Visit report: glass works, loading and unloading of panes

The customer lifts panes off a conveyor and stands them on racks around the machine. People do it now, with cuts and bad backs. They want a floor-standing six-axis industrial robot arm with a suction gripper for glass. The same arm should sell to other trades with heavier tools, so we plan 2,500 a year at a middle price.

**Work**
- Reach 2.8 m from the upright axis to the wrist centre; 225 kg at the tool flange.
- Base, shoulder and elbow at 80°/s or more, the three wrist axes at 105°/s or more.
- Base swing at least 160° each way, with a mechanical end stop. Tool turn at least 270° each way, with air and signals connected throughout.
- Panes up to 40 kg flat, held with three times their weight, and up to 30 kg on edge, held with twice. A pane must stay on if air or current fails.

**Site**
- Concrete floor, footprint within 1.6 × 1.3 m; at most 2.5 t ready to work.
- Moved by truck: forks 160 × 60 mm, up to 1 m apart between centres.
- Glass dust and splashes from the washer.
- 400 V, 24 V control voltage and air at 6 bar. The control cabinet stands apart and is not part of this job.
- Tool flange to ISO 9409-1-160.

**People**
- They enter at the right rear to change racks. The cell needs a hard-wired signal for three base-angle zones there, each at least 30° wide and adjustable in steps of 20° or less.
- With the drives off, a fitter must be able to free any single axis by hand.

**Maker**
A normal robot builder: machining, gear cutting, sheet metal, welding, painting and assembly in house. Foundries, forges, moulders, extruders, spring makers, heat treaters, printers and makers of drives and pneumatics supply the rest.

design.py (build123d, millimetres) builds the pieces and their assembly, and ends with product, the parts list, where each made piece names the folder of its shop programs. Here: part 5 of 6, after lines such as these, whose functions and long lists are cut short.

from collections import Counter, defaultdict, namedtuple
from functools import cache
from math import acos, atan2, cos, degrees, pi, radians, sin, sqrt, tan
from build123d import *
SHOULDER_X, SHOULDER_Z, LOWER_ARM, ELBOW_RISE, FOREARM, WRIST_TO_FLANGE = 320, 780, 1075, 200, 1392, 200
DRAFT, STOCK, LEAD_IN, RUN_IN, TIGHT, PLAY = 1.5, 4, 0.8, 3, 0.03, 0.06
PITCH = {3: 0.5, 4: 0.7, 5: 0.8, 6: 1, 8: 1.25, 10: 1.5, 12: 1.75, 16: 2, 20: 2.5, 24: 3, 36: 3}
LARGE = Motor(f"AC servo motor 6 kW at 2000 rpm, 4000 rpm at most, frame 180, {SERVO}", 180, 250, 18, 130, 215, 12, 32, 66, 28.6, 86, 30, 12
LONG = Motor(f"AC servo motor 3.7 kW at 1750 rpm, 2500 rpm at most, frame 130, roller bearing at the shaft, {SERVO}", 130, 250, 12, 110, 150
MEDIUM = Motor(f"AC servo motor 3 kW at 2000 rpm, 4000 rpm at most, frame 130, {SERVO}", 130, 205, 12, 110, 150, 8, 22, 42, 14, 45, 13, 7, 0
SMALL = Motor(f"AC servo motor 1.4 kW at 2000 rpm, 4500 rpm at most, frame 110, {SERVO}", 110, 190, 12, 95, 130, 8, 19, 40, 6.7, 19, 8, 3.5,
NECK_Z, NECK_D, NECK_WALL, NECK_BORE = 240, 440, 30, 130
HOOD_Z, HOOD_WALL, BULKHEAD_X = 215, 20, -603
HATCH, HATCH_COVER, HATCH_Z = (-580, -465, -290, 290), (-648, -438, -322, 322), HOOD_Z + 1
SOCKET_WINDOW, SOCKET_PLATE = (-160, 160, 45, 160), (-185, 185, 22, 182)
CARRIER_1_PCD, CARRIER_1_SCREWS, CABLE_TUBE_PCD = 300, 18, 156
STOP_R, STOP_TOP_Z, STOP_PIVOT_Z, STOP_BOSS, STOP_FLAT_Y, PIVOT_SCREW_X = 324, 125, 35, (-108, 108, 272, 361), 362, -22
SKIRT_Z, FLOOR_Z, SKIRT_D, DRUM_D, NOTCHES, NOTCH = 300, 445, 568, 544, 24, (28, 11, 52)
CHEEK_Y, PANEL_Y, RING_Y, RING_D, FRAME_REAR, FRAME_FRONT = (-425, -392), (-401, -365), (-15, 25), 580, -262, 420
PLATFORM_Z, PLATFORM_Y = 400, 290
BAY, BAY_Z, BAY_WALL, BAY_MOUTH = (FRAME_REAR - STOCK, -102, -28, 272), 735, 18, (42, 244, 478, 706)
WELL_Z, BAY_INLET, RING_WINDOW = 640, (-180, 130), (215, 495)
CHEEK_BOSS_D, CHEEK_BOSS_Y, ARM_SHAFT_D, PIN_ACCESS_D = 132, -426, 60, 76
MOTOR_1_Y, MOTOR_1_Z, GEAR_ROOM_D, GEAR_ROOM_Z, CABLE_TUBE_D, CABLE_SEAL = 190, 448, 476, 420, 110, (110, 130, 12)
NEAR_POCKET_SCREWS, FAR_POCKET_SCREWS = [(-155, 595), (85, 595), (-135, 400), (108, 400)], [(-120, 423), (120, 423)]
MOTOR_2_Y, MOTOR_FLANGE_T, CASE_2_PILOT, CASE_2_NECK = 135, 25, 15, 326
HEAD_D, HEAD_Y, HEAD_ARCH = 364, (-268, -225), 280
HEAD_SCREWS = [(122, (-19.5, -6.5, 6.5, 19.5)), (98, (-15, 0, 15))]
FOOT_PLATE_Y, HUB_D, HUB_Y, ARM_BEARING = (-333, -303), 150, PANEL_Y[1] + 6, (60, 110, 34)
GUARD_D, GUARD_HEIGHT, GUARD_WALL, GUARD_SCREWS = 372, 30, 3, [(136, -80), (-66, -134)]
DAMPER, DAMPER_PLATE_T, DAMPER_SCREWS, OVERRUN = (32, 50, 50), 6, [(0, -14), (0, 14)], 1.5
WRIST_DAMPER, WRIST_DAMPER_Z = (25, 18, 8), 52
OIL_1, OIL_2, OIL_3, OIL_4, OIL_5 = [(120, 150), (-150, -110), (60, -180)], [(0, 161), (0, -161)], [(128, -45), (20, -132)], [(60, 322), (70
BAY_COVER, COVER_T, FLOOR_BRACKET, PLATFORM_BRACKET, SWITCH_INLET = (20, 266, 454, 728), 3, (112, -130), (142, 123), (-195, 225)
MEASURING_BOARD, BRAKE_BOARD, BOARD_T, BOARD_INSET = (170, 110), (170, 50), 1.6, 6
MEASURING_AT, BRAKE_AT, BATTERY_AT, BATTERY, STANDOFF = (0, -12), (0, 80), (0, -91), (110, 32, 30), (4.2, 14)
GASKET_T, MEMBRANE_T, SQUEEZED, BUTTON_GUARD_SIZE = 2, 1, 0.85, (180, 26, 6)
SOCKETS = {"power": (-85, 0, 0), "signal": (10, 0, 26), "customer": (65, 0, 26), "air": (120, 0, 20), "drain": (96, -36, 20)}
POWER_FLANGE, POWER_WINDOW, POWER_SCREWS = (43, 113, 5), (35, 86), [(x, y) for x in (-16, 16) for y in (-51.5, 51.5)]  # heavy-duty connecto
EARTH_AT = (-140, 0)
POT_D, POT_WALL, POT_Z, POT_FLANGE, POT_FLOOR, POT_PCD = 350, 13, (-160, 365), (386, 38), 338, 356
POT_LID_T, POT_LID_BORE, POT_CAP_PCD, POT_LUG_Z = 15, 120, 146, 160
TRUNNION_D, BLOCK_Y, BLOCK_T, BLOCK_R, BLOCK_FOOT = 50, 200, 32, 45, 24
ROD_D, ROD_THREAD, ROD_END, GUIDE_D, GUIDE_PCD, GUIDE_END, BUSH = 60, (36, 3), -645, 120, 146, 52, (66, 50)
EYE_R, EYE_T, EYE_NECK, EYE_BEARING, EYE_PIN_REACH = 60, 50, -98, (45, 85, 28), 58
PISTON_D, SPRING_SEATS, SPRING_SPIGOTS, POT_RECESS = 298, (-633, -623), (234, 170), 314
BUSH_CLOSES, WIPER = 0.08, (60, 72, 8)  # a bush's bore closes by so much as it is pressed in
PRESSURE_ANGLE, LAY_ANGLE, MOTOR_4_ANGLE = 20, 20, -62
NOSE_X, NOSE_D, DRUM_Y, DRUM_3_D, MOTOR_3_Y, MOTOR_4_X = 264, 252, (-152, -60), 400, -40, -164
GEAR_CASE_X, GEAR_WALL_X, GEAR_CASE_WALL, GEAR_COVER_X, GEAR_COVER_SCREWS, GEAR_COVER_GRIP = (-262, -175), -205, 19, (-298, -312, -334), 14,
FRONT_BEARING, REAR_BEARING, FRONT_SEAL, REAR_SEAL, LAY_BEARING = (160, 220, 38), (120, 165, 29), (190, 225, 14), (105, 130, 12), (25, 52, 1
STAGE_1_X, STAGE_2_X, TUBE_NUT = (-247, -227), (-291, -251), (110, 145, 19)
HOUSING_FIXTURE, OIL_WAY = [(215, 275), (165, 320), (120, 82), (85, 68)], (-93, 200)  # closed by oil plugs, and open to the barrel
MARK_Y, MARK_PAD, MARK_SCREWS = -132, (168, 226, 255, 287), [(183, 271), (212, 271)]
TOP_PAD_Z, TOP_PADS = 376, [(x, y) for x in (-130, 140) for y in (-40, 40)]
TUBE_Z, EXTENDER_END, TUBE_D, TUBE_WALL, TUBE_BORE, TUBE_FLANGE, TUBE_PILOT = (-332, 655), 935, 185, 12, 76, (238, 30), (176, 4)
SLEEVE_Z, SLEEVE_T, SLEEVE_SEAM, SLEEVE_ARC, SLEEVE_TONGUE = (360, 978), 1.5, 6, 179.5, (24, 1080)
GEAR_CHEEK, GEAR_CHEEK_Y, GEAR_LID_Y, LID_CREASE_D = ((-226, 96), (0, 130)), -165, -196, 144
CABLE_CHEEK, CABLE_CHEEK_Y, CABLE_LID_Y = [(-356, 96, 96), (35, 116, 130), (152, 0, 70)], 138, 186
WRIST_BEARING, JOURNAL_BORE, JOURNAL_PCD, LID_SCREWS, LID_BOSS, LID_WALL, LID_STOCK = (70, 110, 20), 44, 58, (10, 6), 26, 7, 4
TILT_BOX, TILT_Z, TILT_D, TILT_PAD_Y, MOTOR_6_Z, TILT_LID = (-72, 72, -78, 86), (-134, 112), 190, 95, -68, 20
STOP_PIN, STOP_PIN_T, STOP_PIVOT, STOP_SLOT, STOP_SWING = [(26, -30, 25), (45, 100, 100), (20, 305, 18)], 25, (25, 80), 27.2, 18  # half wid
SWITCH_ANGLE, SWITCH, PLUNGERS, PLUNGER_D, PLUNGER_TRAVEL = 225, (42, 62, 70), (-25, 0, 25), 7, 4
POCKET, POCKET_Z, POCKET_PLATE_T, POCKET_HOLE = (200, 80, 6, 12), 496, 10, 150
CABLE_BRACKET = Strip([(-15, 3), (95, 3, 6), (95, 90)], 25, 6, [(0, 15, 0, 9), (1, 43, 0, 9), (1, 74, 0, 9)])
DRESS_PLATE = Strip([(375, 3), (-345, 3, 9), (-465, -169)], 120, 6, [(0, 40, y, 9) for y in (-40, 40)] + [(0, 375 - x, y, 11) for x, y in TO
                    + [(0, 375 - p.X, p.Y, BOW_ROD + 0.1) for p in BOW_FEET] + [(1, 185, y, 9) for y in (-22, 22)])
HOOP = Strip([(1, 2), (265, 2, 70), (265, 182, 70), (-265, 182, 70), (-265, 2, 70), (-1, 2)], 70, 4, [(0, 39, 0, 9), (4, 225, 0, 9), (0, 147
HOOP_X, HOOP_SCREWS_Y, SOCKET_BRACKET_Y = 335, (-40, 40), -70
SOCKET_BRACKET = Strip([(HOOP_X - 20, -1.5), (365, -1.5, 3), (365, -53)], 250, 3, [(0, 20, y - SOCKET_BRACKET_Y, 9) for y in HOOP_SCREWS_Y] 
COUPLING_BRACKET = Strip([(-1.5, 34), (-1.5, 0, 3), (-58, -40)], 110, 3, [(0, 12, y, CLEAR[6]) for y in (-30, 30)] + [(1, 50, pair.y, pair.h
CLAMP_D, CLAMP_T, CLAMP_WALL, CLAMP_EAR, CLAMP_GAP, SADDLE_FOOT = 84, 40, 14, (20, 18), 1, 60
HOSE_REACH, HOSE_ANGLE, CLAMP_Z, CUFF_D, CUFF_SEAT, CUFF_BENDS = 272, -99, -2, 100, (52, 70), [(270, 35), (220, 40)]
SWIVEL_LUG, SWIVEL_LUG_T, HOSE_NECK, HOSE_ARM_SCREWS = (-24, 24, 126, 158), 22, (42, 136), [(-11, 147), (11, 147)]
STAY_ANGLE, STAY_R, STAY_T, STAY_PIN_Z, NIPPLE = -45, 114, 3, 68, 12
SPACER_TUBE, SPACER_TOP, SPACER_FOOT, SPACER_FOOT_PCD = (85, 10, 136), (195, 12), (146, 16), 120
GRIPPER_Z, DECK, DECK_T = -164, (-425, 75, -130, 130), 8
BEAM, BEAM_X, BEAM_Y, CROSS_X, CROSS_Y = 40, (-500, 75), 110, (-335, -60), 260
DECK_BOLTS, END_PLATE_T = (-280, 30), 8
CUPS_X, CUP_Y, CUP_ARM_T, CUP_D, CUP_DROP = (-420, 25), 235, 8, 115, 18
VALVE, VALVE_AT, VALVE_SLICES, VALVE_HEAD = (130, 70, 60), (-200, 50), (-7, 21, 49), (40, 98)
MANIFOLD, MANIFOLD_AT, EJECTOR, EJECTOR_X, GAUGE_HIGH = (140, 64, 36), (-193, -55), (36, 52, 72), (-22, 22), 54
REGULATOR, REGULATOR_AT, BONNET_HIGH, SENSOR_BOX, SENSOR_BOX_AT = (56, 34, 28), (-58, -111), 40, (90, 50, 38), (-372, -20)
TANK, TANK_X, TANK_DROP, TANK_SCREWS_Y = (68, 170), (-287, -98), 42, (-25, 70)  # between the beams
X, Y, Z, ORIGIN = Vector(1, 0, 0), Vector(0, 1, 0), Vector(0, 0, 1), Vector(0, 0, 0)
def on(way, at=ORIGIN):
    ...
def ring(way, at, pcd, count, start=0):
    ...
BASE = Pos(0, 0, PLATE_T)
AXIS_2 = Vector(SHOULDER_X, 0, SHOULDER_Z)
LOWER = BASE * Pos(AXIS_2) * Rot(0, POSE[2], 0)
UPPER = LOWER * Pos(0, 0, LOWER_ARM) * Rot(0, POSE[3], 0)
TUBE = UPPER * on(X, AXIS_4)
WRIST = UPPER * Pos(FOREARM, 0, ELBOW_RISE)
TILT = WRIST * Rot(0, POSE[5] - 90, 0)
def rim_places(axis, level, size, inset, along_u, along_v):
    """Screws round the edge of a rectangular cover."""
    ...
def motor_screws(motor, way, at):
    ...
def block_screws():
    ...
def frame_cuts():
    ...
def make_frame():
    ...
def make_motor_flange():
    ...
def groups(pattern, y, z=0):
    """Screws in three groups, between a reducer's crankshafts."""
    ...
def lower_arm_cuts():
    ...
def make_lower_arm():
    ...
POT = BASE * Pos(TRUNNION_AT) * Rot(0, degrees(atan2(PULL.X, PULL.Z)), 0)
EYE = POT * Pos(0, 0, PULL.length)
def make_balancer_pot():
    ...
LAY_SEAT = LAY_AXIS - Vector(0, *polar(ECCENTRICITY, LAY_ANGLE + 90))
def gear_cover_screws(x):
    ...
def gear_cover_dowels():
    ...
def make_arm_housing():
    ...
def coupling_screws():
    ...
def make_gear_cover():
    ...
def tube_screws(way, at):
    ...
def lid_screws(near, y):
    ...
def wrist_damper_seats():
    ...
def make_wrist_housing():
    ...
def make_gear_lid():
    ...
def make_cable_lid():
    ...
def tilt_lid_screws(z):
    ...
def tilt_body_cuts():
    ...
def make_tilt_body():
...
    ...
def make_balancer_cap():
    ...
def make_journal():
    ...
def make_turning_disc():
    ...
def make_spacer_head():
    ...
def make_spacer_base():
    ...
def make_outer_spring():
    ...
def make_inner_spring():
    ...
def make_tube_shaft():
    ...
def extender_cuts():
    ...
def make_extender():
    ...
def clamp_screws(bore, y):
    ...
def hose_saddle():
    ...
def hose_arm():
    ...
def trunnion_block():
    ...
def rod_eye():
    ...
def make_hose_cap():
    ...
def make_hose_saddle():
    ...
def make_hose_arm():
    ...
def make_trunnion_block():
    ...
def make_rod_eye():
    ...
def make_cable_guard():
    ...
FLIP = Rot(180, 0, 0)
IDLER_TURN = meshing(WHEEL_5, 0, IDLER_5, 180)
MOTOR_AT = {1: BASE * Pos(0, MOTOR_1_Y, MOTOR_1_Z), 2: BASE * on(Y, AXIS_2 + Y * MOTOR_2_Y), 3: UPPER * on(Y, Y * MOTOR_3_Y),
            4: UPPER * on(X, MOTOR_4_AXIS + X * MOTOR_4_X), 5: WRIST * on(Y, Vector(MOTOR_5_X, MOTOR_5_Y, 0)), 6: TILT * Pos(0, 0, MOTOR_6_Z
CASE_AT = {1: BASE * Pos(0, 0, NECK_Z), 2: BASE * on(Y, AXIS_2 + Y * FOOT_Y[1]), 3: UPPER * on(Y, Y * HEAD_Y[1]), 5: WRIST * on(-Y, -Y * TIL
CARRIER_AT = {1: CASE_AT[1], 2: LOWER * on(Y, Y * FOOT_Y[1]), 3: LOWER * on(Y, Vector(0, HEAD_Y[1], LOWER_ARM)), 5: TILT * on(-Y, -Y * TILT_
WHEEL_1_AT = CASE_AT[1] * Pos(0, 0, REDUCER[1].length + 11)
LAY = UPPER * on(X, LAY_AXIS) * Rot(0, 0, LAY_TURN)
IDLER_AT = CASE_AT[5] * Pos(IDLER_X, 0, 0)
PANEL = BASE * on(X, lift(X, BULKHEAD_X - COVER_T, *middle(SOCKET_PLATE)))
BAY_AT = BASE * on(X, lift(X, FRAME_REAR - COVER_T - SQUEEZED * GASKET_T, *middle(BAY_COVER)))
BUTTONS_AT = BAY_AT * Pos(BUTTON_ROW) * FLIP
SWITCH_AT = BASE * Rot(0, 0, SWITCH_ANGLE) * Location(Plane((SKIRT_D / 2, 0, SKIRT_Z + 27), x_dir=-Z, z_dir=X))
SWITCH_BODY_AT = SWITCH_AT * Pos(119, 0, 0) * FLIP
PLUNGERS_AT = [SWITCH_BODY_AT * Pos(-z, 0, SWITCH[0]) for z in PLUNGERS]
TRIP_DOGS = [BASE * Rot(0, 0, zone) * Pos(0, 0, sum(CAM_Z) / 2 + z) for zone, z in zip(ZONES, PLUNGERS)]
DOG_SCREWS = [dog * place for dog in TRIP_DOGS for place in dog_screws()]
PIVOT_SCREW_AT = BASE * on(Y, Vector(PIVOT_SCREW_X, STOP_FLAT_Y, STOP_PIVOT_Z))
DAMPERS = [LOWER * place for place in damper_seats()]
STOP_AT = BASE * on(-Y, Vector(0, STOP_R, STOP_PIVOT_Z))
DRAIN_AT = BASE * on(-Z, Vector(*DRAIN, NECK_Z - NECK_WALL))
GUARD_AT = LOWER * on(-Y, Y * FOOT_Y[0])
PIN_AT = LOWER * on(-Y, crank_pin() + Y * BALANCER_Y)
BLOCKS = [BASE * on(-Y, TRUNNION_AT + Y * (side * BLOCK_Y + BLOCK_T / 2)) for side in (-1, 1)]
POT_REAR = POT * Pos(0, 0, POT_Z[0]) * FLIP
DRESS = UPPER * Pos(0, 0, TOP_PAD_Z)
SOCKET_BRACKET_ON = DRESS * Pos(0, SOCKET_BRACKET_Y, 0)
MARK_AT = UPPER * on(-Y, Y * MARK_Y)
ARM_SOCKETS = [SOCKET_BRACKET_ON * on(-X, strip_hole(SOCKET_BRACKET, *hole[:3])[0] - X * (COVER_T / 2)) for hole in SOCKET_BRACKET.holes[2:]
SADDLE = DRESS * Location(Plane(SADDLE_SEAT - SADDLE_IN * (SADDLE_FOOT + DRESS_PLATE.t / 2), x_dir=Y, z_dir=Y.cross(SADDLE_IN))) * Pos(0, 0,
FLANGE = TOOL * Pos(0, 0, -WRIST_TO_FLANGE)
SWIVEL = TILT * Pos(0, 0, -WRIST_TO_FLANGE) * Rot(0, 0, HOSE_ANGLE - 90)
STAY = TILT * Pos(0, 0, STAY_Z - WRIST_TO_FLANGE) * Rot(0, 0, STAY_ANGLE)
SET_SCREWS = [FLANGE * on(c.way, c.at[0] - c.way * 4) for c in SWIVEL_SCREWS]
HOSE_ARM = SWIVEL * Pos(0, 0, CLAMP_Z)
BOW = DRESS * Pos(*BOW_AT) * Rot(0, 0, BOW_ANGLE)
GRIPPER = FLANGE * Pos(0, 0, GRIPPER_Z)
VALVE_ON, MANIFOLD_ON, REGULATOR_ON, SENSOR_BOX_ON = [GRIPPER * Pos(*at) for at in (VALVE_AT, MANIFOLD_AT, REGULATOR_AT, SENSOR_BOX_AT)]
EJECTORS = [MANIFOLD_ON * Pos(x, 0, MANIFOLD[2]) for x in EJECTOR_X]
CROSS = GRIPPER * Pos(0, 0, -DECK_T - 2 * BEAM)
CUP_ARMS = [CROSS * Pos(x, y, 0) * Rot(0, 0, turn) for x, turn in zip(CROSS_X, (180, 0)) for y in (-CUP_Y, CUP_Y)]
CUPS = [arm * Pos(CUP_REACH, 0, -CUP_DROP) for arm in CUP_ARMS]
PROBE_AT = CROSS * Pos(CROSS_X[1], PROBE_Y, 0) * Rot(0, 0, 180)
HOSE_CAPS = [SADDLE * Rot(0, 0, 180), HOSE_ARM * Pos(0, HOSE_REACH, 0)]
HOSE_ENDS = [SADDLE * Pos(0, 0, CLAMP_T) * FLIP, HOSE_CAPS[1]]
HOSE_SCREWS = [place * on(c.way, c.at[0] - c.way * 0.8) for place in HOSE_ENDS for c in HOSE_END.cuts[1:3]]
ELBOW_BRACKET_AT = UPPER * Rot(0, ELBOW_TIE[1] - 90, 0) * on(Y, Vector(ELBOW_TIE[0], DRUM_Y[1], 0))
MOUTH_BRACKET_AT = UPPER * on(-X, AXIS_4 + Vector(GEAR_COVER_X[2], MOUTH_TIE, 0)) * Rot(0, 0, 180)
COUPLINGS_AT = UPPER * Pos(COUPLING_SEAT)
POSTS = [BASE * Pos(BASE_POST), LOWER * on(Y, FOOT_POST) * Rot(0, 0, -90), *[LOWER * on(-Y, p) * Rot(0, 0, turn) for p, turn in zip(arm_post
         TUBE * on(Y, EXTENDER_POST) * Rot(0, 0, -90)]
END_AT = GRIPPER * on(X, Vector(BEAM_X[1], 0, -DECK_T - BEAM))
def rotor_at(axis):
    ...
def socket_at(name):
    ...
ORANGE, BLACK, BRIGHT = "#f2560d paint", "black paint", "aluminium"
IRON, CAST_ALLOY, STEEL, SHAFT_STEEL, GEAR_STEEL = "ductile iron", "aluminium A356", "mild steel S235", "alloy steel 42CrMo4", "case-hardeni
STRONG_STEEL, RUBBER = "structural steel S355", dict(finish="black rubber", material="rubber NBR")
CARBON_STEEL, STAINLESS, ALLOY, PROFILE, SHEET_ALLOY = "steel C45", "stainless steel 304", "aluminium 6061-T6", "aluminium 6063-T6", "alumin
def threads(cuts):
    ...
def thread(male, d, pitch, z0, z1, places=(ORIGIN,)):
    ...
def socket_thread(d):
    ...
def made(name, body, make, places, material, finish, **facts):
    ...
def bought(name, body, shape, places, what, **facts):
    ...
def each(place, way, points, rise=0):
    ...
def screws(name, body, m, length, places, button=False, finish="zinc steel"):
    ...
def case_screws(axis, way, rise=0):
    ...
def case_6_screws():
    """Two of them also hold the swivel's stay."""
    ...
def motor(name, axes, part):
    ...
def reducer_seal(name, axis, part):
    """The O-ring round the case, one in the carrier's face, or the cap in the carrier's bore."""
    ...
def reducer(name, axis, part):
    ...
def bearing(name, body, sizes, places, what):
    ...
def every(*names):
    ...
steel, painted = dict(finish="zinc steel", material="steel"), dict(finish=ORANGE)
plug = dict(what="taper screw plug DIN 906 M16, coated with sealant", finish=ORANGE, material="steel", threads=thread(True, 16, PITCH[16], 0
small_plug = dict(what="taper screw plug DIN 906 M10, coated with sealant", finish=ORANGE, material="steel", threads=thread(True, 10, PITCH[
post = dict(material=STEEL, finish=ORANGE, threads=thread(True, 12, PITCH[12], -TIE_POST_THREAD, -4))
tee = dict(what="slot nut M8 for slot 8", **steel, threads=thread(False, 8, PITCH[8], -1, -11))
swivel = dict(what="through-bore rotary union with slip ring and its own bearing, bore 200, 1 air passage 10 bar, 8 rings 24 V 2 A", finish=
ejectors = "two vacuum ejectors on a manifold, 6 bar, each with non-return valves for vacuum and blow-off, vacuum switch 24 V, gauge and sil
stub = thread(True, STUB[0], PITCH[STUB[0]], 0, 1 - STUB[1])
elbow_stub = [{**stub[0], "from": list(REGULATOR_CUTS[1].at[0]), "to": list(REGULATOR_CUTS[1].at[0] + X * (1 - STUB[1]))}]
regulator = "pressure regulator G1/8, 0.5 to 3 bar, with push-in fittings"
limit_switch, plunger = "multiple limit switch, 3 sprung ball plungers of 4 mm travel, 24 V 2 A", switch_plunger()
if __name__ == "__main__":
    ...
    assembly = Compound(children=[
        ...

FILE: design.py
        *screws("Hatch screw", "base", 6, 12, each(BASE, Z, rim_places(Z, HATCH_Z, HATCH_COVER, 13, 2, 3), COVER_T), True),  # Hatch screw
        *made("Socket plate", "base", make_socket_plate, PANEL, STAINLESS, "stainless steel"),  # Socket plate
        *screws("Socket plate screw", "base", 6, 12, each(BASE, -X, rim_places(X, BULKHEAD_X, SOCKET_PLATE, 11, 3, 2), COVER_T)),  # Socket plate screw
        *bought("Power socket", "base", power_socket(), socket_at("power"), "heavy-duty bulkhead socket, size 16 B, 32 poles and earth, 500 V 16 A", finish="grey paint", material="aluminium", grams=260),  # Power socket
        *screws("Power socket screw", "base", 4, 10, each(socket_at("power"), Z, POWER_SCREWS, POWER_FLANGE[2])),  # Power socket screw
        *bought("Signal socket", "base", bulkhead_socket(26), [socket_at("signal"), socket_at("customer")], "bulkhead socket M23, 12 poles", **steel, threads=socket_thread(26)),  # Signal socket
        *bought("Signal socket nut", "base", ring_nut(26), each(PANEL, Z, [SOCKETS["signal"][:2], SOCKETS["customer"][:2]], COVER_T), "ring nut M26x1.5", **steel, threads=thread(False, 26, 1.5, 0, 6)),  # Signal socket nut
        *bought("Air union", "base", bulkhead_socket(20), socket_at("air"), "bulkhead union with push-in ends for hoses 10 to 14", finish="brass", material="brass", threads=socket_thread(20)),  # Air union
        *bought("Air union nut", "base", ring_nut(20), PANEL * Pos(*SOCKETS["air"][:2], COVER_T), "ring nut M20x1.5", **steel, threads=thread(False, 20, 1.5, 0, 6)),  # Air union nut
        *bought("Drain union", "base", bulkhead_socket(20), socket_at("drain"), "bulkhead union for hose 10, with screw cap", finish="brass", material="brass", threads=socket_thread(20)),  # Drain union
        *bought("Drain union nut", "base", ring_nut(20), PANEL * Pos(*SOCKETS["drain"][:2], COVER_T), "ring nut M20x1.5", **steel, threads=thread(False, 20, 1.5, 0, 6)),  # Drain union nut
        *bought("Drain fitting", "base", drain_fitting(), DRAIN_AT, "screw-in fitting M10 for hose 10", finish="brass", material="brass", threads=thread(True, 10, PITCH[10], 0, -9)),  # Drain fitting
        *screws("Earth screw", "base", 6, 16, PANEL * Pos(*EARTH_AT, COVER_T)),  # Earth screw
        *bought("Earth nut", "base", nut(6), PANEL * Pos(*EARTH_AT) * FLIP, "ISO4032 M6"),  # Earth nut
        *made("Tie post", "base", make_tie_post, POSTS[0], **post),  # Tie post
        *made("Cam ring half", "base", make_cam_ring_half, BASE * Rot(0, 0, 180), PROFILE, BRIGHT),  # Cam ring half
        *made("Tapped ring half", "base", make_tapped_ring_half, BASE, PROFILE, BRIGHT),  # Tapped ring half
        *made("Trip dog", "base", make_trip_dog, TRIP_DOGS, "acetal (POM)", "black plastic"),  # Trip dog
        *bought("Trip dog screw", "base", sunk_screw(4, 10), DOG_SCREWS, "ISO10642 M4x10"),  # Trip dog screw
        *bought("Cam ring screw", "base", sunk_screw(6, 25), [BASE * place for place in cam_screw_places()], "ISO10642 M6x25"),  # Cam ring screw
        *made("Cable tube", "base", make_cable_tube, BASE * Pos(0, 0, NECK_Z - NECK_WALL), STEEL, "steel"),  # Cable tube
        *made("Cable tube flange", "base", make_cable_tube_flange, BASE * Pos(0, 0, NECK_Z - NECK_WALL), STEEL, "steel"),  # Cable tube flange
        *screws("Cable tube screw", "base", 6, 16, each(BASE, -Z, ring(Z, Z * (NECK_Z - NECK_WALL), CABLE_TUBE_PCD, 4, 45), 6)),  # Cable tube screw
        *bought("Stop pivot", "base", dowel(*STOP_PIVOT), STOP_AT * Pos(0, 0, STOP_R - STOP_FLAT_Y), "hardened dowel pin 25 m6 x 80 with puller thread, to ISO 8735", finish="steel", material="bearing steel 100Cr6"),  # Stop pivot
        *bought("Pivot washer", "base", sleeve(8.4, 28, 2), PIVOT_SCREW_AT, "wide washer 8.4x28x2", **steel),  # Pivot washer
        *screws("Pivot screw", "base", 8, 16, PIVOT_SCREW_AT * Pos(0, 0, 2)),  # Pivot screw
        *made("Stop pin", "stop pin", make_stop_pin, STOP_AT * Pos(0, 0, -STOP_SLOT / 2), STRONG_STEEL, "blackened steel"),  # Stop pin
        *bought("Stop spring", "base", disc_spring(25.4, 50, 1.25, 2.4), STOP_AT * Pos(0, 0, STOP_SLOT / 2 - 2.4), "disc spring 50x25.4x1.25, 2.85 high when free", finish="blackened steel", material="spring steel", flexible=True),  # Stop spring

        *reducer("Reducer 1 carrier", 1, "carrier"),  # Reducer 1 carrier
        *reducer("Reducer 1 case", 1, "case"),  # Reducer 1 case
        *reducer("Reducer 1 input", 1, "input"),  # Reducer 1 input
        *reducer_seal("Reducer 1 O-ring", 1, "case"),  # Reducer 1 O-ring
        *reducer_seal("Reducer 1 face O-ring", 1, 0),  # Reducer 1 face O-ring
        *screws("Carrier 1 screw", "base", 16, 55, each(BASE, -Z, ring(Z, Z * (NECK_Z - NECK_WALL), CARRIER_1_PCD, CARRIER_1_SCREWS))),  # Carrier 1 screw
        *screws("Case 1 screw", "frame", 12, 50, case_screws(1, -Z), **painted),  # Case 1 screw
        *made("Centre wheel", "centre wheel", make_centre_wheel, WHEEL_1_AT, GEAR_STEEL, "steel"),  # Centre wheel
        *screws("Centre wheel screw", "centre wheel", 8, 35, each(WHEEL_1_AT, Z, WHEEL_1_BLANK.cuts[0].at)),  # Centre wheel screw
        *made("Pinion 1", "rotor 1", make_pinion_1, rotor_at(1) * FLIP, GEAR_STEEL, "steel"),  # Pinion 1
        *made("Frame", "frame", make_frame, BASE, IRON, ORANGE),  # Frame
        *bought("Cable tube seal", "frame", lip_seal(*CABLE_SEAL), BASE * Pos(0, 0, GEAR_ROOM_Z), "radial lip seal 110x130x12", **RUBBER),  # Cable tube seal
        *motor("Large motor housing", (1, 2, 3), "housing"),  # Large motor housing
        *motor("Large motor stator", (1, 2, 3), "stator"),  # Large motor stator
        *motor("Large motor rotor", (1, 2, 3), "rotor"),  # Large motor rotor
        *motor("Large motor brake", (1, 2, 3), "brake"),  # Large motor brake
        *motor("Large motor resolver", (1, 2, 3), "resolver"),  # Large motor resolver
        *motor("Large motor O-ring", (1, 2, 3), "O-ring"),  # Large motor O-ring
        *screws("Motor 1 screw", "frame", 12, 35, each(MOTOR_AT[1], Z, motor_screws(LARGE, Z, Z * LARGE.flange))),  # Motor 1 screw
        *bought("Oil plug", "frame", oil_plug(16), each(BASE, Z, OIL_1, FLOOR_Z) + each(BASE * on(Y, AXIS_2), Z, OIL_2, 117), **plug),  # Oil plug
        *made("Switch plate", "frame", make_switch_plate, SWITCH_AT, STEEL, "zinc steel"),  # Switch plate
        *screws("Switch plate screw", "frame", 12, 16, SWITCH_AT * Pos(0, 0, SWITCH_PLATE.t)),  # Switch plate screw
        *bought("Position switch", "frame", position_switch(), SWITCH_BODY_AT, limit_switch, finish="#56606e paint", material="aluminium", grams=430, threads=threads(unit_cuts(SWITCH, 6))),  # Position switch
        *[copy for k, place in enumerate(PLUNGERS_AT, 1) for copy in bought("Switch plunger", f"plunger {k}", plunger, place, limit_switch, finish="steel", material="steel")],  # Switch plunger
        *screws("Switch screw", "frame", 6, 16, each(SWITCH_AT, Z, [hole[:2] for hole in SWITCH_PLATE.holes[1:]], SWITCH_PLATE.t)),  # Switch screw
        *made("Frame bracket", "frame", make_frame_bracket, BASE * Pos(*FLOOR_BRACKET, FLOOR_Z), STRONG_STEEL, "zinc steel"),  # Frame bracket
        *made("Cable bracket", "frame", make_cable_bracket, BASE * Pos(*PLATFORM_BRACKET, FLOOR_Z), STRONG_STEEL, "zinc steel"),  # Cable bracket
        *screws("Frame bracket screw", "frame", 8, 16, each(BASE, Z, [FLOOR_BRACKET, PLATFORM_BRACKET], FLOOR_Z + CABLE_BRACKET.t)),  # Frame bracket screw
        *bought("Bay grommet", "frame", grommet(26, 56, BAY_WALL), BASE * Pos(*BAY_INLET, BAY_Z - BAY_WALL), "split cable seal 56, IP66, with a lip for each of 8 cables", **RUBBER),  # Bay grommet
        *bought("Switch gland", "frame", gland(), BASE * on(-Z, Vector(*SWITCH_INLET, PLATFORM_Z)), "cable gland M16", finish="black plastic", material="PA6", threads=thread(True, 16, PITCH[16], 0, -10)),  # Switch gland
        *made("Near pocket plate", "frame", make_near_pocket_plate, BASE * on(-Y, Y * (CHEEK_Y[0] - 2)), STRONG_STEEL, BLACK),  # Near pocket plate
        *made("Near pocket", "frame", make_near_pocket, BASE * Pos(0, CHEEK_Y[0] - 2 - POCKET_PLATE_T - POCKET[0] / 2, POCKET_Z), STEEL, BLACK),  # Near pocket
        *screws("Near pocket screw", "frame", 16, 40, each(BASE * on(-Y, Y * (CHEEK_Y[0] - 2)), Z, NEAR_POCKET_SCREWS, POCKET_PLATE_T)),  # Near pocket screw
        *made("Far pocket plate", "frame", make_far_pocket_plate, BASE * on(-Y, Y * (PLATFORM_Y + POCKET_PLATE_T)), STRONG_STEEL, BLACK),  # Far pocket plate
        *made("Far pocket", "frame", make_far_pocket, BASE * Pos(0, PLATFORM_Y + POCKET_PLATE_T + POCKET[0] / 2, POCKET_Z), STEEL, BLACK),  # Far pocket
        *screws("Far pocket screw", "frame", 16, 35, each(BASE, Y, [(x, PLATFORM_Y, z) for x, z in FAR_POCKET_SCREWS], POCKET_PLATE_T)),  # Far pocket screw
        *bought("Damper", "lower arm", damper(), DAMPERS, "polyurethane buffer 32x50x50 on a steel plate", finish="#f2560d rubber", material="TPU"),  # Damper
        *bought("Damper plate", "lower arm", damper_plate(), DAMPERS, "polyurethane buffer 32x50x50 on a steel plate", **steel),  # Damper plate
        *screws("Damper screw", "lower arm", 6, 16, [screw for place in DAMPERS for screw in each(place, Z, DAMPER_SCREWS, DAMPER_PLATE_T)]),  # Damper screw
        *bought("Bay plug", "frame", blanking_plug(), each(BASE, X, frame_cuts()[2].at), "blanking plug for a hole of 9", **RUBBER),  # Bay plug
        *made("Bay cover", "frame", make_bay_cover, BAY_AT, STEEL, ORANGE),  # Bay cover
        *made("Bay gasket", "frame", make_bay_gasket, BAY_AT * Pos(0, 0, COVER_T), **RUBBER),  # Bay gasket
        *screws("Bay cover screw", "frame", 6, 16, each(BAY_AT, -Z, [hole[:2] for hole in BAY_GASKET.holes])),  # Bay cover screw
        *made("Button membrane", "frame", make_button_membrane, BUTTONS_AT, "silicone", "black rubber"),  # Button membrane
        *made("Button guard", "frame", make_button_guard, BUTTONS_AT * Pos(0, 0, SQUEEZED * MEMBRANE_T), ALLOY, BRIGHT),  # Button guard
        *screws("Button guard screw", "frame", 4, 10, each(BUTTONS_AT, Z, BUTTON_SCREWS, SQUEEZED * MEMBRANE_T + BUTTON_GUARD.t)),  # Button guard screw
        *bought("Standoff", "frame", sleeve(3, *STANDOFF), each(BAY_AT, Z, STANDOFF_PLACES), "STANDOFF M3x14"),  # Standoff
        *made("Measuring board", "frame", make_measuring_board, BAY_AT * Pos(*MEASURING_AT, STANDOFF[1]), "FR4", "green"),  # Measuring board
        *made("Brake board", "frame", make_brake_board, BAY_AT * Pos(*BRAKE_AT, STANDOFF[1] + BOARD_T) * Rot(0, 180, 0), "FR4", "green"),  # Brake board
        *screws("Board screw", "frame", 3, 8, each(BAY_AT, Z, STANDOFF_PLACES, STANDOFF[1] + BOARD_T)),  # Board screw
        *bought("Battery", "frame", battery(), BAY_AT * Pos(*BATTERY_AT, COVER_T), "NiMH battery pack 7.2 V 4 Ah with fuse and leads", finish="#2450a0 plastic", material="ABS", grams=380, threads=threads(BATTERY_CUTS)),  # Battery
        *screws("Battery screw", "frame", 4, 10, each(BAY_AT * Pos(*BATTERY_AT), -Z, BATTERY_CUTS[0].at)),  # Battery screw

        *reducer("Reducer 2 carrier", 2, "carrier"),  # Reducer 2 carrier
        *reducer("Reducer 2 case", 2, "case"),  # Reducer 2 case
        *reducer("Reducer 2 input", 2, "input"),  # Reducer 2 input
        *reducer_seal("Reducer 2 O-ring", 2, "case"),  # Reducer 2 O-ring
        *reducer_seal("Reducer 2 face O-ring", 2, 0),  # Reducer 2 face O-ring
        *screws("Carrier 2 screw", "lower arm", 16, 140, each(CARRIER_AT[2], Z, carrier_cuts(2)[0].at, -carrier_cuts(2)[0].depth)),  # Carrier 2 screw
        *made("Motor flange", "frame", make_motor_flange, BASE * on(Y, AXIS_2), IRON, ORANGE),  # Motor flange
        *screws("Case 2 screw", "frame", 16, 80, case_screws(2, Z, MOTOR_FLANGE_T), **painted),  # Case 2 screw
        *screws("Motor 2 screw", "frame", 12, 35, each(MOTOR_AT[2], Z, motor_screws(LARGE, Z, Z * LARGE.flange))),  # Motor 2 screw
        *made("Lower arm", "lower arm", make_lower_arm, LOWER, IRON, ORANGE, threads=threads([c for c in lower_arm_cuts() if c.name == "tie posts"])),  # Lower arm
        *made("Tie post", "lower arm", make_tie_post, POSTS[1:-1], **post),  # Tie post
        *made("Cable guard", "lower arm", make_cable_guard, GUARD_AT, "ABS", "black plastic"),  # Cable guard

        *bought("Guard washer", "lower arm", sleeve(6.4, 12, 1.6), each(GUARD_AT, Z, GUARD_SCREWS, GUARD_WALL), "ISO7089 M6"),  # Guard washer
        *screws("Guard screw", "lower arm", 6, 12, each(GUARD_AT, Z, GUARD_SCREWS, GUARD_WALL + 1.6)),  # Guard screw
        *made("Arm shaft", "frame", make_arm_shaft, BASE * on(-Y, AXIS_2 + Y * CHEEK_BOSS_Y), SHAFT_STEEL, ORANGE),  # Arm shaft
        *bearing("Arm bearing inner ring", "frame", ARM_BEARING, LOWER * on(Y, Y * HUB_Y), "sealed spherical roller bearing BS2-2212-2RS, 60x110x34"),  # Arm bearing inner ring
        *bearing("Arm bearing outer ring", "lower arm", ARM_BEARING, LOWER * on(Y, Y * HUB_Y), "sealed spherical roller bearing BS2-2212-2RS, 60x110x34"),  # Arm bearing outer ring

        *made("Balancer pot", "balancer", make_balancer_pot, POT, IRON, ORANGE),  # Balancer pot
        *made("Balancer lid", "balancer", make_balancer_lid, POT_REAR, STEEL, ORANGE),  # Balancer lid
        *screws("Balancer lid screw", "balancer", 12, 35, each(POT_REAR, Z, ring(Z, Z * POT_LID_T, POT_PCD, 8, 22.5)), **painted),  # Balancer lid screw
        *made("Balancer cap", "balancer", make_balancer_cap, POT_REAR * Pos(0, 0, POT_LID_T), ALLOY, ORANGE),  # Balancer cap
        *screws("Balancer cap screw", "balancer", 8, 20, each(POT_REAR, Z, POT_LID_CUTS[0].at, 6), **painted),  # Balancer cap screw
        *made("Rod guide", "balancer", make_rod_guide, POT, IRON, ORANGE),  # Rod guide
        *screws("Rod guide screw", "balancer", 10, 30, each(POT, Z, ROD_GUIDE.cuts[0].at), **painted),  # Rod guide screw
        *bought("Guide bush", "balancer", sleeve(ROD_D + BUSH_CLOSES, BUSH[0] + 3 * TIGHT, BUSH[1]), [POT * Pos(0, 0, step[1]) for step in ROD_GUIDE.inside[::2]], "self-lubricating bronze bush with graphite plugs, 60x66x50", finish="bronze", material="bronze"),  # Guide bush
        *bought("Rod wiper", "balancer", lip_seal(*WIPER), POT * Pos(0, 0, WIPER_Z + WIPER[2]) * FLIP, "rod wiper 60x72x8", **RUBBER),  # Rod wiper
        *made("Outer spring", "balancer", make_outer_spring, EYE * Pos(0, 0, SPRING_SEATS[0]), "spring steel", "blackened steel"),  # Outer spring
        *made("Inner spring", "balancer", make_inner_spring, EYE * Pos(0, 0, SPRING_SEATS[1]), "spring steel", "blackened steel"),  # Inner spring
        *made("Piston", "rod", make_piston, EYE, CARBON_STEEL, "steel"),  # Piston
        *made("Pull rod", "rod", make_pull_rod, EYE, SHAFT_STEEL, "chrome", threads=thread(True, *ROD_THREAD, EYE_NECK + 6, EYE_NECK + 40)),  # Pull rod
        *made("Rod eye", "rod", make_rod_eye, EYE * Location(Plane(-Y * (EYE_T / 2), x_dir=Z, z_dir=Y)), SHAFT_STEEL, ORANGE, threads=threads(rod_eye()[1])),  # Rod eye
        *bearing("Eye bearing inner ring", "lower arm", EYE_BEARING, PIN_AT * Pos(0, 0, -EYE_BEARING[2] / 2), "sealed spherical roller bearing BS2-2209-2RS, 45x85x28"),  # Eye bearing inner ring
        *bearing("Eye bearing outer ring", "rod", EYE_BEARING, PIN_AT * Pos(0, 0, -EYE_BEARING[2] / 2), "sealed spherical roller bearing BS2-2209-2RS, 45x85x28"),  # Eye bearing outer ring
        *made("Eye pin", "lower arm", make_eye_pin, PIN_AT * Pos(0, 0, EYE_PIN_REACH), SHAFT_STEEL, "steel"),  # Eye pin
        *made("Eye spacer", "lower arm", make_eye_spacer, [PIN_AT * on(way, way * (EYE_BEARING[2] / 2)) for way in (Z, -Z)], CARBON_STEEL, "steel"),  # Eye spacer
        *made("Trunnion block", "frame", make_trunnion_block, BLOCKS, CARBON_STEEL, ORANGE),  # Trunnion block
        *bought("Trunnion bush", "frame", trunnion_bush(), BLOCKS, "self-lubricating bronze bush with graphite plugs and grease groove, 50x56x32", finish="bronze", material="bronze"),  # Trunnion bush
        *bought("Grease nipple", "frame", grease_nipple(), [place * on(-X, trunnion_block()[1][-1].at[0]) for place in BLOCKS], "grease nipple DIN 71412 A M6", **steel, threads=thread(True, 6, PITCH[6], 0, -5)),  # Grease nipple
        *screws("Trunnion block screw", "frame", 16, 45, each(BASE, -X, block_screws(), BLOCK_FOOT), **painted),  # Trunnion block screw

        *reducer("Reducer 3 carrier", 3, "carrier"),  # Reducer 3 carrier
        *reducer("Reducer 3 case", 3, "case"),  # Reducer 3 case
        *reducer("Reducer 3 input", 3, "input"),  # Reducer 3 input
        *reducer_seal("Reducer 3 O-ring", 3, "case"),  # Reducer 3 O-ring
        *reducer_seal("Reducer 3 sealing cap", 3, "cap"),  # Reducer 3 sealing cap
        *screws("Carrier 3 screw", "lower arm", 12, 65, each(LOWER, -Y, groups(HEAD_SCREWS, HEAD_Y[0], LOWER_ARM)), **painted),  # Carrier 3 screw
        *screws("Case 3 screw", "upper arm", 12, 50, case_screws(3, -Z), **painted),  # Case 3 screw
        *screws("Motor 3 screw", "upper arm", 12, 35, each(MOTOR_AT[3], Z, motor_screws(LARGE, Z, Z * LARGE.flange))),  # Motor 3 screw
        *made("Arm housing", "upper arm", make_arm_housing, UPPER, IRON, ORANGE),  # Arm housing
        *made("Gear cover", "upper arm", make_gear_cover, UPPER, IRON, ORANGE),  # Gear cover
        *screws("Gear cover screw", "upper arm", 8, 55, each(UPPER, -X, gear_cover_screws(GEAR_CASE_X[0]), GEAR_COVER_GRIP), **painted),  # Gear cover screw
        *bought("Gear cover dowel", "upper arm", dowel(8, 20), each(UPPER, -X, gear_cover_dowels(), -10), "ISO2338 8x20"),  # Gear cover dowel
        *bought("Oil plug", "upper arm", oil_plug(16), each(UPPER, Y, [(x, DRUM_Y[1], z) for x, z in OIL_3]) + each(UPPER, -X, [(GEAR_COVER_X[1], *p) for p in OIL_4]), **plug),  # Oil plug
        *bought("Level plug", "upper arm", oil_plug(10), each(UPPER, X, [(GEAR_CASE_X[1] - 2, *p) for p in HOUSING_FIXTURE]), **small_plug),  # Level plug
        *motor("Long motor housing", (4,), "housing"),  # Long motor housing
        *motor("Long motor stator", (4,), "stator"),  # Long motor stator
        *motor("Long motor rotor", (4,), "rotor"),  # Long motor rotor
        *motor("Long motor brake", (4,), "brake"),  # Long motor brake
        *motor("Long motor resolver", (4,), "resolver"),  # Long motor resolver
        *motor("Long motor O-ring", (4,), "O-ring"),  # Long motor O-ring
        *motor("Medium motor housing", (5,), "housing"),  # Medium motor housing
        *motor("Medium motor stator", (5,), "stator"),  # Medium motor stator
        *motor("Medium motor rotor", (5,), "rotor"),  # Medium motor rotor
        *motor("Medium motor brake", (5,), "brake"),  # Medium motor brake
        *motor("Medium motor resolver", (5,), "resolver"),  # Medium motor resolver
        *motor("Medium motor O-ring", (5,), "O-ring"),  # Medium motor O-ring
        *screws("Motor 4 screw", "upper arm", 8, 25, each(MOTOR_AT[4], Z, motor_screws(LONG, Z, Z * LONG.flange))),  # Motor 4 screw
        *made("Pinion 4", "rotor 4", make_pinion_4, rotor_at(4) * FLIP, GEAR_STEEL, "steel"),  # Pinion 4
        *made("Layshaft", "layshaft", make_layshaft, LAY, GEAR_STEEL, "steel"),  # Layshaft
        *made("Lay wheel", "layshaft", make_lay_wheel, LAY, GEAR_STEEL, "steel"),  # Lay wheel
        *bought("Lay key", "layshaft", Part() + key(*LAY_KEY), LAY, "parallel key DIN 6885 A 8x7x18", finish="steel", material="steel"),  # Lay key
        *bearing("Lay bearing inner ring", "layshaft", LAY_BEARING, [LAY * Pos(0, 0, step[1]) for step in LAYSHAFT_BLANK.outside[::4]], "roller bearing NUP205, 25x52x15"),  # Lay bearing inner ring
        *bearing("Lay bearing outer ring", "upper arm", LAY_BEARING, [LAY * Pos(0, 0, step[1]) for step in LAYSHAFT_BLANK.outside[::4]], "roller bearing NUP205, 25x52x15"),  # Lay bearing outer ring
        *made("Eccentric sleeve", "upper arm", make_eccentric_sleeve, [UPPER * on(X, LAY_SEAT + X * step[1]) * Rot(0, 0, LAY_ANGLE + 90) for step in LAYSHAFT_BLANK.outside[::4]], SHAFT_STEEL, "steel"),  # Eccentric sleeve
        *made("Tube shaft", "tube", make_tube_shaft, TUBE, IRON, ORANGE),  # Tube shaft
        *bearing("Front bearing inner ring", "tube", FRONT_BEARING, TUBE * Pos(0, 0, NOSE_X - FRONT_SEAL[2] - FRONT_BEARING[2]), "taper roller bearing 32932, 160x220x38"),  # Front bearing inner ring
        *bearing("Front bearing outer ring", "upper arm", FRONT_BEARING, TUBE * Pos(0, 0, NOSE_X - FRONT_SEAL[2] - FRONT_BEARING[2]), "taper roller bearing 32932, 160x220x38"),  # Front bearing outer ring
        *bearing("Rear bearing inner ring", "tube", REAR_BEARING, TUBE * Pos(0, 0, GEAR_WALL_X), "taper roller bearing 32924, 120x165x29"),  # Rear bearing inner ring
        *bearing("Rear bearing outer ring", "upper arm", REAR_BEARING, TUBE * Pos(0, 0, GEAR_WALL_X), "taper roller bearing 32924, 120x165x29"),  # Rear bearing outer ring
        *bought("Front seal", "upper arm", lip_seal(*FRONT_SEAL), TUBE * Pos(0, 0, NOSE_X - FRONT_SEAL[2]), "radial lip seal 190x225x14", **RUBBER),  # Front seal
        *bought("Rear seal", "upper arm", lip_seal(*REAR_SEAL), TUBE * Pos(0, 0, GEAR_COVER_X[2] + REAR_SEAL[2]) * FLIP, "radial lip seal 105x130x12", **RUBBER),  # Rear seal
        *made("Tube spacer", "tube", make_tube_spacer, TUBE, CARBON_STEEL, "steel"),  # Tube spacer
        *made("Wheel 4", "tube", make_wheel_4, TUBE, GEAR_STEEL, "steel"),  # Wheel 4
        *bought("Wheel 4 key", "tube", Part() + key(*WHEEL_4_KEY), TUBE, "parallel key DIN 6885 B 32x18x40", finish="steel", material="steel"),  # Wheel 4 key
        *bought("Tube nut", "tube", lock_nut(), TUBE * Pos(0, 0, STAGE_2_X[0] - TUBE_NUT[2]), "self-locking shaft nut M110x2", finish="steel", material="steel", threads=thread(False, TUBE_NUT[0], 2, 0, TUBE_NUT[2])),  # Tube nut
        *made("Extender", "tube", make_extender, TUBE, IRON, ORANGE, threads=threads([c for c in extender_cuts() if c.name == "tie post"])),  # Extender
        *made("Tie post", "tube", make_tie_post, POSTS[-1], **post),  # Tie post
        *screws("Extender screw", "tube", 12, 50, each(TUBE, -Z, tube_screws(Z, Z * TUBE_Z[1]), TUBE_FLANGE[1])),  # Extender screw
        *screws("Wrist screw", "tube", 12, 45, each(TUBE, -Z, tube_screws(Z, Z * EXTENDER_END), TUBE_FLANGE[1])),  # Wrist screw
        *made("Sleeve half", "tube", make_sleeve_half, [TUBE, TUBE * Rot(0, 0, 180)], STAINLESS, "chrome"),  # Sleeve half
        *screws("Sleeve screw", "tube", 6, 10, [TUBE * on(way, at + way * SLEEVE_T) for way, at in sleeve_screws(*SLEEVE_Z)], True),  # Sleeve screw
        *made("Cable bracket", "upper arm", make_cable_bracket, ELBOW_BRACKET_AT, STRONG_STEEL, "zinc steel"),  # Cable bracket
        *made("Mouth bracket", "upper arm", make_mouth_bracket, MOUTH_BRACKET_AT, STRONG_STEEL, "zinc steel"),  # Mouth bracket
        *screws("Cable bracket screw", "upper arm", 8, 16, [place * Pos(0, 0, CABLE_BRACKET.t) for place in (ELBOW_BRACKET_AT, MOUTH_BRACKET_AT)]),  # Cable bracket screw
        *made("Coupling bracket", "upper arm", make_coupling_bracket, COUPLINGS_AT, STAINLESS, "stainless steel"),  # Coupling bracket
        *screws("Coupling bracket screw", "upper arm", 6, 10, each(UPPER, -X, coupling_screws(), COUPLING_BRACKET.t)),  # Coupling bracket screw

        *made("Wrist housing", "tube", make_wrist_housing, WRIST, IRON, ORANGE),  # Wrist housing
        *bought("Wrist damper", "tube", wrist_damper(), each(WRIST, X, wrist_damper_seats()), "rubber buffer 25x18 with steel stud M6", **RUBBER, threads=thread(True, 6, PITCH[6], 0, -WRIST_DAMPER[2])),  # Wrist damper
        *reducer("Reducer 5 carrier", 5, "carrier"),  # Reducer 5 carrier
        *reducer("Reducer 5 case", 5, "case"),  # Reducer 5 case
        *reducer("Reducer 5 input", 5, "input"),  # Reducer 5 input
        *reducer_seal("Reducer 5 O-ring", 5, "case"),  # Reducer 5 O-ring
        *reducer_seal("Reducer 5 face O-ring", 5, 0),  # Reducer 5 face O-ring
        *reducer_seal("Reducer 5 small O-ring", 5, 1),  # Reducer 5 small O-ring
        *reducer_seal("Reducer 5 sealing cap", 5, "cap"),  # Reducer 5 sealing cap
        *screws("Case 5 screw", "tube", 8, 30, case_screws(5, Z)),  # Case 5 screw
        *screws("Carrier 5 screw", "tilt", 10, 65, each(CARRIER_AT[5], Z, carrier_cuts(5)[0].at, -carrier_cuts(5)[0].depth)),  # Carrier 5 screw
        *screws("Motor 5 screw", "tube", 8, 25, each(MOTOR_AT[5], Z, motor_screws(MEDIUM, Z, Z * MEDIUM.flange))),  # Motor 5 screw
        *made("Pinion 5", "rotor 5", make_pinion_5, rotor_at(5) * FLIP, GEAR_STEEL, "steel"),  # Pinion 5
        *made("Idler", "idler", make_idler, IDLER_AT * Rot(0, 0, IDLER_TURN), GEAR_STEEL, "steel"),  # Idler
        *made("Idler pin", "tube", make_idler_pin, IDLER_AT, SHAFT_STEEL, "steel"),  # Idler pin
        *bearing("Idler bearing inner ring", "tube", LAY_BEARING, IDLER_AT * Pos(0, 0, IDLER_PIN.outside[-1][1]), "roller bearing NUP205, 25x52x15"),  # Idler bearing inner ring
        *bearing("Idler bearing outer ring", "idler", LAY_BEARING, IDLER_AT * Pos(0, 0, IDLER_PIN.outside[-1][1]), "roller bearing NUP205, 25x52x15"),  # Idler bearing outer ring
        *bought("Idler washer", "tube", sleeve(6.4, 30, 1.5), each(IDLER_AT, Z, IDLER_PIN.cuts[0].at), "wide washer 6.4x30x1.5", **steel),  # Idler washer
        *screws("Idler screw", "tube", 6, 12, each(IDLER_AT, Z, IDLER_PIN.cuts[0].at, 1.5), True),  # Idler screw
        *made("Wheel 5", "wheel 5", make_wheel_5, CASE_AT[5], GEAR_STEEL, "steel"),  # Wheel 5
        *made("Gear lid", "tube", make_gear_lid, WRIST, CAST_ALLOY, ORANGE),  # Gear lid
        *screws("Gear lid screw", "tube", 6, 20, each(WRIST, -Y, lid_screws(True, GEAR_CHEEK_Y), 10), **painted),  # Gear lid screw
        *bought("Wrist oil plug", "tube", oil_plug(10), each(WRIST, -Y, [(x, GEAR_LID_Y + 3, z) for x, z in OIL_5]), **small_plug),  # Wrist oil plug
        *made("Cable lid", "tube", make_cable_lid, WRIST, CAST_ALLOY, ORANGE),  # Cable lid
        *screws("Cable lid screw", "tube", 6, 20, each(WRIST, Y, lid_screws(False, CABLE_CHEEK_Y), 10), **painted),  # Cable lid screw
        *bearing("Wrist bearing inner ring", "tilt", WRIST_BEARING, WRIST * on(-Y, Y * JOURNAL.outside[0][2]), "sealed ball bearing 6014, 70x110x20"),  # Wrist bearing inner ring
        *bearing("Wrist bearing outer ring", "tube", WRIST_BEARING, WRIST * on(-Y, Y * JOURNAL.outside[0][2]), "sealed ball bearing 6014, 70x110x20"),  # Wrist bearing outer ring
        *made("Journal", "tilt", make_journal, TILT * on(Y), SHAFT_STEEL, "steel"),  # Journal
        *screws("Journal screw", "tilt", 6, 55, each(TILT * on(Y), Z, JOURNAL.cuts[0].at)),  # Journal screw
        *made("Tilt body", "tilt", make_tilt_body, TILT, IRON, ORANGE),  # Tilt body
        *made("Tilt lid", "tilt", make_tilt_lid, TILT, CAST_ALLOY, ORANGE),  # Tilt lid
        *screws("Tilt lid screw", "tilt", 6, 20, each(TILT, Z, tilt_lid_screws(TILT_Z[1]), 10), **painted),  # Tilt lid screw
        *bought("Wrist oil plug", "tilt", oil_plug(10), [TILT * on(c.way, c.at[0]) for c in tilt_body_cuts() if c.name == "oil plug"], **small_plug),  # Wrist oil plug
        *motor("Small motor housing", (6,), "housing"),  # Small motor housing
        *motor("Small motor stator", (6,), "stator"),  # Small motor stator
        *motor("Small motor rotor", (6,), "rotor"),  # Small motor rotor
        *motor("Small motor brake", (6,), "brake"),  # Small motor brake
        *motor("Small motor resolver", (6,), "resolver"),  # Small motor resolver
        *motor("Small motor O-ring", (6,), "O-ring"),  # Small motor O-ring
        *screws("Motor 6 screw", "tilt", 8, 25, each(MOTOR_AT[6], Z, motor_screws(SMALL, Z, Z * SMALL.flange))),  # Motor 6 screw
        *reducer("Reducer 6 carrier", 6, "carrier"),  # Reducer 6 carrier
        *reducer("Reducer 6 case", 6, "case"),  # Reducer 6 case
        *reducer("Reducer 6 input", 6, "input"),  # Reducer 6 input
        *reducer_seal("Reducer 6 O-ring", 6, "case"),  # Reducer 6 O-ring
        *reducer_seal("Reducer 6 sealing cap", 6, "cap"),  # Reducer 6 sealing cap
        *screws("Case 6 screw", "tilt", 8, 30, case_6_screws(), **painted),  # Case 6 screw
        *made("Turning disc", "tool", make_turning_disc, FLANGE, SHAFT_STEEL, "blackened steel"),  # Turning disc
        *screws("Carrier 6 screw", "tool", 10, 25, each(FLANGE, -Z, TURNING_DISC.cuts[0].at)),  # Carrier 6 screw

        *made("Dress plate", "upper arm", make_dress_plate, DRESS, STRONG_STEEL, "zinc steel"),  # Dress plate
        *screws("Dress plate screw", "upper arm", 10, 20, each(DRESS, Z, TOP_PADS, DRESS_PLATE.t), True),  # Dress plate screw
        *made("Hoop", "upper arm", make_hoop, DRESS * Pos(HOOP_X, 0, DRESS_PLATE.t) * Rot(0, 0, 90), SHEET_ALLOY, BRIGHT),  # Hoop
        *screws("Hoop screw", "upper arm", 8, 25, each(DRESS, Z, [(HOOP_X, y) for y in HOOP_SCREWS_Y], DRESS_PLATE.t + HOOP.t), True),  # Hoop screw
        *bought("Hoop nut", "upper arm", nylon_nut(), each(DRESS, -Z, [(HOOP_X, y) for y in HOOP_SCREWS_Y], SOCKET_BRACKET.t), "ISO7040 M8"),  # Hoop nut
        *made("Socket bracket", "upper arm", make_socket_bracket, SOCKET_BRACKET_ON, STAINLESS, "stainless steel"),  # Socket bracket
        *made("Zero mark", "upper arm", make_zero_mark, MARK_AT, STEEL, "grey paint"),  # Zero mark
        *screws("Zero mark screw", "upper arm", 6, 12, each(MARK_AT, Z, MARK_SCREWS, COVER_T)),  # Zero mark screw
        *bought("Signal socket", "upper arm", bulkhead_socket(26), ARM_SOCKETS[0], "bulkhead socket M23, 12 poles", **steel, threads=socket_thread(26)),  # Signal socket
        *bought("Signal socket nut", "upper arm", ring_nut(26), ARM_SOCKETS[0] * FLIP * Pos(0, 0, COVER_T), "ring nut M26x1.5", **steel, threads=thread(False, 26, 1.5, 0, 6)),  # Signal socket nut
        *bought("Air union", "upper arm", bulkhead_socket(20), ARM_SOCKETS[1], "bulkhead union with push-in ends for hoses 10 to 14", finish="brass", material="brass", threads=socket_thread(20)),  # Air union
        *bought("Air union nut", "upper arm", ring_nut(20), ARM_SOCKETS[1] * FLIP * Pos(0, 0, COVER_T), "ring nut M20x1.5", **steel, threads=thread(False, 20, 1.5, 0, 6)),  # Air union nut
        *made("Hose bow", "upper arm", make_hose_bow, BOW, STEEL, "zinc steel"),  # Hose bow
        *made("Hose saddle", "upper arm", make_hose_saddle, SADDLE, ALLOY, BRIGHT),  # Hose saddle
        *screws("Hose saddle screw", "upper arm", 8, 20, each(SADDLE, Y, hose_saddle()[1][1].at, DRESS_PLATE.t)),  # Hose saddle screw
        *made("Rear hose end", "upper arm", make_hose_end, HOSE_ENDS[0], ALLOY, BRIGHT),  # Rear hose end
        *bought("Rear cuff", "upper arm", hose_cuff(*CUFF_BENDS[0]), HOSE_ENDS[0], "rubber bend protector for hose 78", **RUBBER),  # Rear cuff
        *bought("Hose screw", "upper arm", set_screw(6, 10), HOSE_SCREWS[:2], "ISO4026 M6x10"),  # Hose screw
        *made("Hose cap", "upper arm", make_hose_cap, HOSE_CAPS[0], ALLOY, BRIGHT),  # Hose cap
        *screws("Rear cap screw", "upper arm", 8, 35, each(HOSE_CAPS[0], Y, clamp_screws(CLAMP_D, CLAMP_EAR[1]))),  # Rear cap screw
        *made("Swivel stay", "tilt", make_swivel_stay, STAY, STAINLESS, "stainless steel"),  # Swivel stay
        *bought("Swivel stator", "tilt", swivel_stator(), SWIVEL, **swivel, threads=thread(True, 8, PITCH[8], STAY_Z, STAY_PIN_Z, [STAY_PIN])),  # Swivel stator
        *bought("Swivel rotor", "tool", swivel_rotor(), FLANGE, **swivel, threads=threads(SWIVEL_SCREWS)),  # Swivel rotor
        *bought("Swivel screw", "tool", set_screw(6, 20), SET_SCREWS, "ISO4026 M6x20"),  # Swivel screw
        *bought("Stay nut", "tilt", nylon_nut(), STAY * Pos(STAY_R, 0, STAY_T), "ISO7040 M8"),  # Stay nut
        *made("Hose arm", "tilt", make_hose_arm, HOSE_ARM, ALLOY, BRIGHT),  # Hose arm
        *screws("Hose arm screw", "tilt", 8, 40, each(HOSE_ARM, -Z, hose_arm()[1][0].at, SWIVEL_LUG_T)),  # Hose arm screw
        *made("Front hose end", "tilt", make_hose_end, HOSE_ENDS[1], ALLOY, "brass"),  # Front hose end
        *bought("Hose cuff", "tilt", hose_cuff(*CUFF_BENDS[1]), HOSE_ENDS[1], "rubber bend protector for hose 78", **RUBBER),  # Hose cuff
        *bought("Hose screw", "tilt", set_screw(6, 10), HOSE_SCREWS[2:], "ISO4026 M6x10"),  # Hose screw
        *made("Hose cap", "tilt", make_hose_cap, HOSE_CAPS[1], ALLOY, BRIGHT),  # Hose cap
        *screws("Front cap screw", "tilt", 8, 35, each(HOSE_CAPS[1], Y, clamp_screws(CLAMP_D, CLAMP_EAR[1]))),  # Front cap screw

        *bought("Tool dowel", "tool", dowel(12, 24), FLANGE * Pos(FLANGE_DOWEL - Z * 10), "ISO2338 12x24"),  # Tool dowel
        *made("Spacer head", "tool", make_spacer_head, FLANGE, ALLOY, BRIGHT),  # Spacer head
        *screws("Tool screw", "tool", 12, 30, each(FLANGE, -Z, FLANGE_SCREWS, SPACER_TOP[1])),  # Tool screw
        *made("Spacer tube", "tool", make_spacer_tube, GRIPPER * Pos(0, 0, SPACER_FOOT[1]), ALLOY, BRIGHT),  # Spacer tube
        *made("Spacer base", "tool", make_spacer_base, GRIPPER, ALLOY, BRIGHT),  # Spacer base
        *made("Gripper deck", "tool", make_gripper_deck, GRIPPER * Pos(0, 0, -DECK_T), ALLOY, BRIGHT),  # Gripper deck
        *bought("Deck washer", "tool", sleeve(10.5, 20, 2), each(GRIPPER, -Z, SPACER_BASE.cuts[0].at, DECK_T), "ISO7089 M10"),  # Deck washer
        *screws("Deck screw", "tool", 10, 25, each(GRIPPER, -Z, SPACER_BASE.cuts[0].at, DECK_T + 2)),  # Deck screw
        *made("Main beam", "tool", make_main_beam, [CROSS * Pos(0, y, BEAM) for y in (-BEAM_Y, BEAM_Y)], PROFILE, BRIGHT),  # Main beam
        *screws("Deck bolt", "tool", 8, 100, each(GRIPPER, Z, gripper_bolts(DECK_BOLTS))),  # Deck bolt
        *bought("Deck nut", "tool", nylon_nut(), each(CROSS, -Z, gripper_bolts(DECK_BOLTS)), "ISO7040 M8"),  # Deck nut
        *made("End plate", "tool", make_end_plate, END_AT, ALLOY, BRIGHT),  # End plate
        *screws("End plate screw", "tool", 8, 25, each(END_AT, Z, beam_cores(), END_PLATE_T)),  # End plate screw
        *made("Cross beam", "tool", make_cross_beam, [CROSS * Pos(x, 0, -BEAM / 2) * Rot(0, 0, 90) for x in CROSS_X], PROFILE, BRIGHT),  # Cross beam
        *screws("Cross bolt", "tool", 8, 50, each(CROSS, -Z, gripper_bolts(CROSS_X), BEAM), True),  # Cross bolt
        *bought("Cross nut", "tool", slot_nut(), each(CROSS, -Z, gripper_bolts(CROSS_X)), **tee),  # Cross nut
        *made("Cup arm", "tool", make_cup_arm, CUP_ARMS, ALLOY, BRIGHT),  # Cup arm
        *made("Probe arm", "tool", make_probe_arm, PROBE_AT, ALLOY, BRIGHT),  # Probe arm
        *bought("Arm washer", "tool", sleeve(8.4, 16, 1.6), [place * Pos(0, 0, CUP_ARM_T) for place in (*CUP_ARMS, PROBE_AT)], "ISO7089 M8"),  # Arm washer
        *screws("Arm bolt", "tool", 8, 20, [place * Pos(0, 0, CUP_ARM_T + 1.6) for place in (*CUP_ARMS, PROBE_AT)]),  # Arm bolt
        *bought("Arm nut", "tool", slot_nut(), [place * Rot(0, 0, 90) for place in (*CUP_ARMS, PROBE_AT)], **tee),  # Arm nut
        *bought("Cup bellows", "tool", cup_bellows(), CUPS, "bellows suction cup 115 with plate and stem M16", **RUBBER),  # Cup bellows
        *bought("Cup plate", "tool", cup_plate(), CUPS, "bellows suction cup 115 with plate and stem M16", finish="#f4cf1c plastic", material="PA6"),  # Cup plate

        *bought("Cup stem", "tool", cup_stem(), CUPS, "bellows suction cup 115 with plate and stem M16", **steel, threads=thread(True, 16, PITCH[16], CUP_DROP, 55)),  # Cup stem
        *bought("Cup nut", "tool", nut(16), [place * Pos(0, 0, CUP_DROP + CUP_ARM_T) for place in CUPS], "ISO4032 M16"),  # Cup nut
        *bought("Glass probe", "tool", probe(), PROBE_AT * Pos(*PROBE_ARM.holes[1][:2]), "plunger switch M12, 24 V 0.2 A", finish="brass", material="brass", threads=thread(True, 12, PITCH[12], 0, 40)),  # Glass probe
        *bought("Probe nut", "tool", nut(12), PROBE_AT * Pos(*PROBE_ARM.holes[1][:2], CUP_ARM_T), "ISO4032 M12"),  # Probe nut
        *bought("Valve terminal", "tool", valve_terminal(), VALVE_ON, "valve terminal with 2 air inlets, 3 solenoid valves 24 V 1 W", finish="#8b9096 plastic", material="aluminium", grams=900, threads=threads(unit_cuts(VALVE, 6))),  # Valve terminal
        *bought("Ejector manifold", "tool", ejector_manifold(), MANIFOLD_ON, ejectors, finish=BRIGHT, material="aluminium", grams=600, threads=threads(MANIFOLD_CUTS)),  # Ejector manifold
        *bought("Ejector", "tool", ejector(), EJECTORS, ejectors, finish="#55585e plastic", material="PA6", grams=180, threads=stub + threads(EJECTOR_CUTS)),  # Ejector
        *bought("Ejector gauge", "tool", ejector_gauge(), [pump * on(-Y, Vector(0, -EJECTOR[1] / 2, GAUGE_HIGH)) for pump in EJECTORS], ejectors, finish="white plastic", material="ABS", threads=stub),  # Ejector gauge
        *bought("Ejector silencer", "tool", ejector_silencer(), [pump * Pos(0, 0, EJECTOR[2]) for pump in EJECTORS], ejectors, finish="#a9b4d0 plastic", material="PA6", threads=stub),  # Ejector silencer
        *bought("Sensor box", "tool", sensor_box(), SENSOR_BOX_ON, "passive sensor distributor, 3 x M8 to M12, 24 V", finish="#dfe1e4 plastic", material="PA6", grams=150, threads=threads(unit_cuts(SENSOR_BOX, 6))),  # Sensor box
        *bought("Regulator body", "tool", regulator_body(), REGULATOR_ON, regulator, finish=BRIGHT, material="aluminium", threads=threads(REGULATOR_CUTS)),  # Regulator body
        *bought("Regulator bonnet", "tool", regulator_bonnet(), REGULATOR_ON * Pos(0, 0, REGULATOR[2]), regulator, finish="black plastic", material="PA6", threads=stub + threads(BONNET_CUTS)),  # Regulator bonnet
        *bought("Regulator knob", "tool", regulator_knob(), REGULATOR_ON * Pos(0, 0, REGULATOR[2] + BONNET_HIGH), regulator, finish="#2468d8 plastic", material="PA6", threads=stub),  # Regulator knob
        *bought("Regulator elbow", "tool", regulator_elbow(), REGULATOR_ON, regulator, finish="#2468d8 plastic", material="PA6", threads=elbow_stub),  # Regulator elbow
        *screws("Regulator screw", "tool", 4, 35, each(REGULATOR_ON, Z, REGULATOR_SCREWS, REGULATOR[2])),  # Regulator screw
        *screws("Valve screw", "tool", 6, 20, each(GRIPPER, -Z, unit_screws(), DECK_T)),  # Valve screw
        *bought("Vacuum tank", "tool", vacuum_tank(), [GRIPPER * Pos(x, 0, -DECK_T) for x in TANK_X], "vacuum reservoir 0.55 l", finish=BRIGHT, material="aluminium", threads=threads(TANK_CUTS)),  # Vacuum tank
        *screws("Tank screw", "tool", 6, 16, each(GRIPPER, Z, tank_screws())),  # Tank screw
    ])

    hose_ends = every("Rear hose end", "Front hose end")
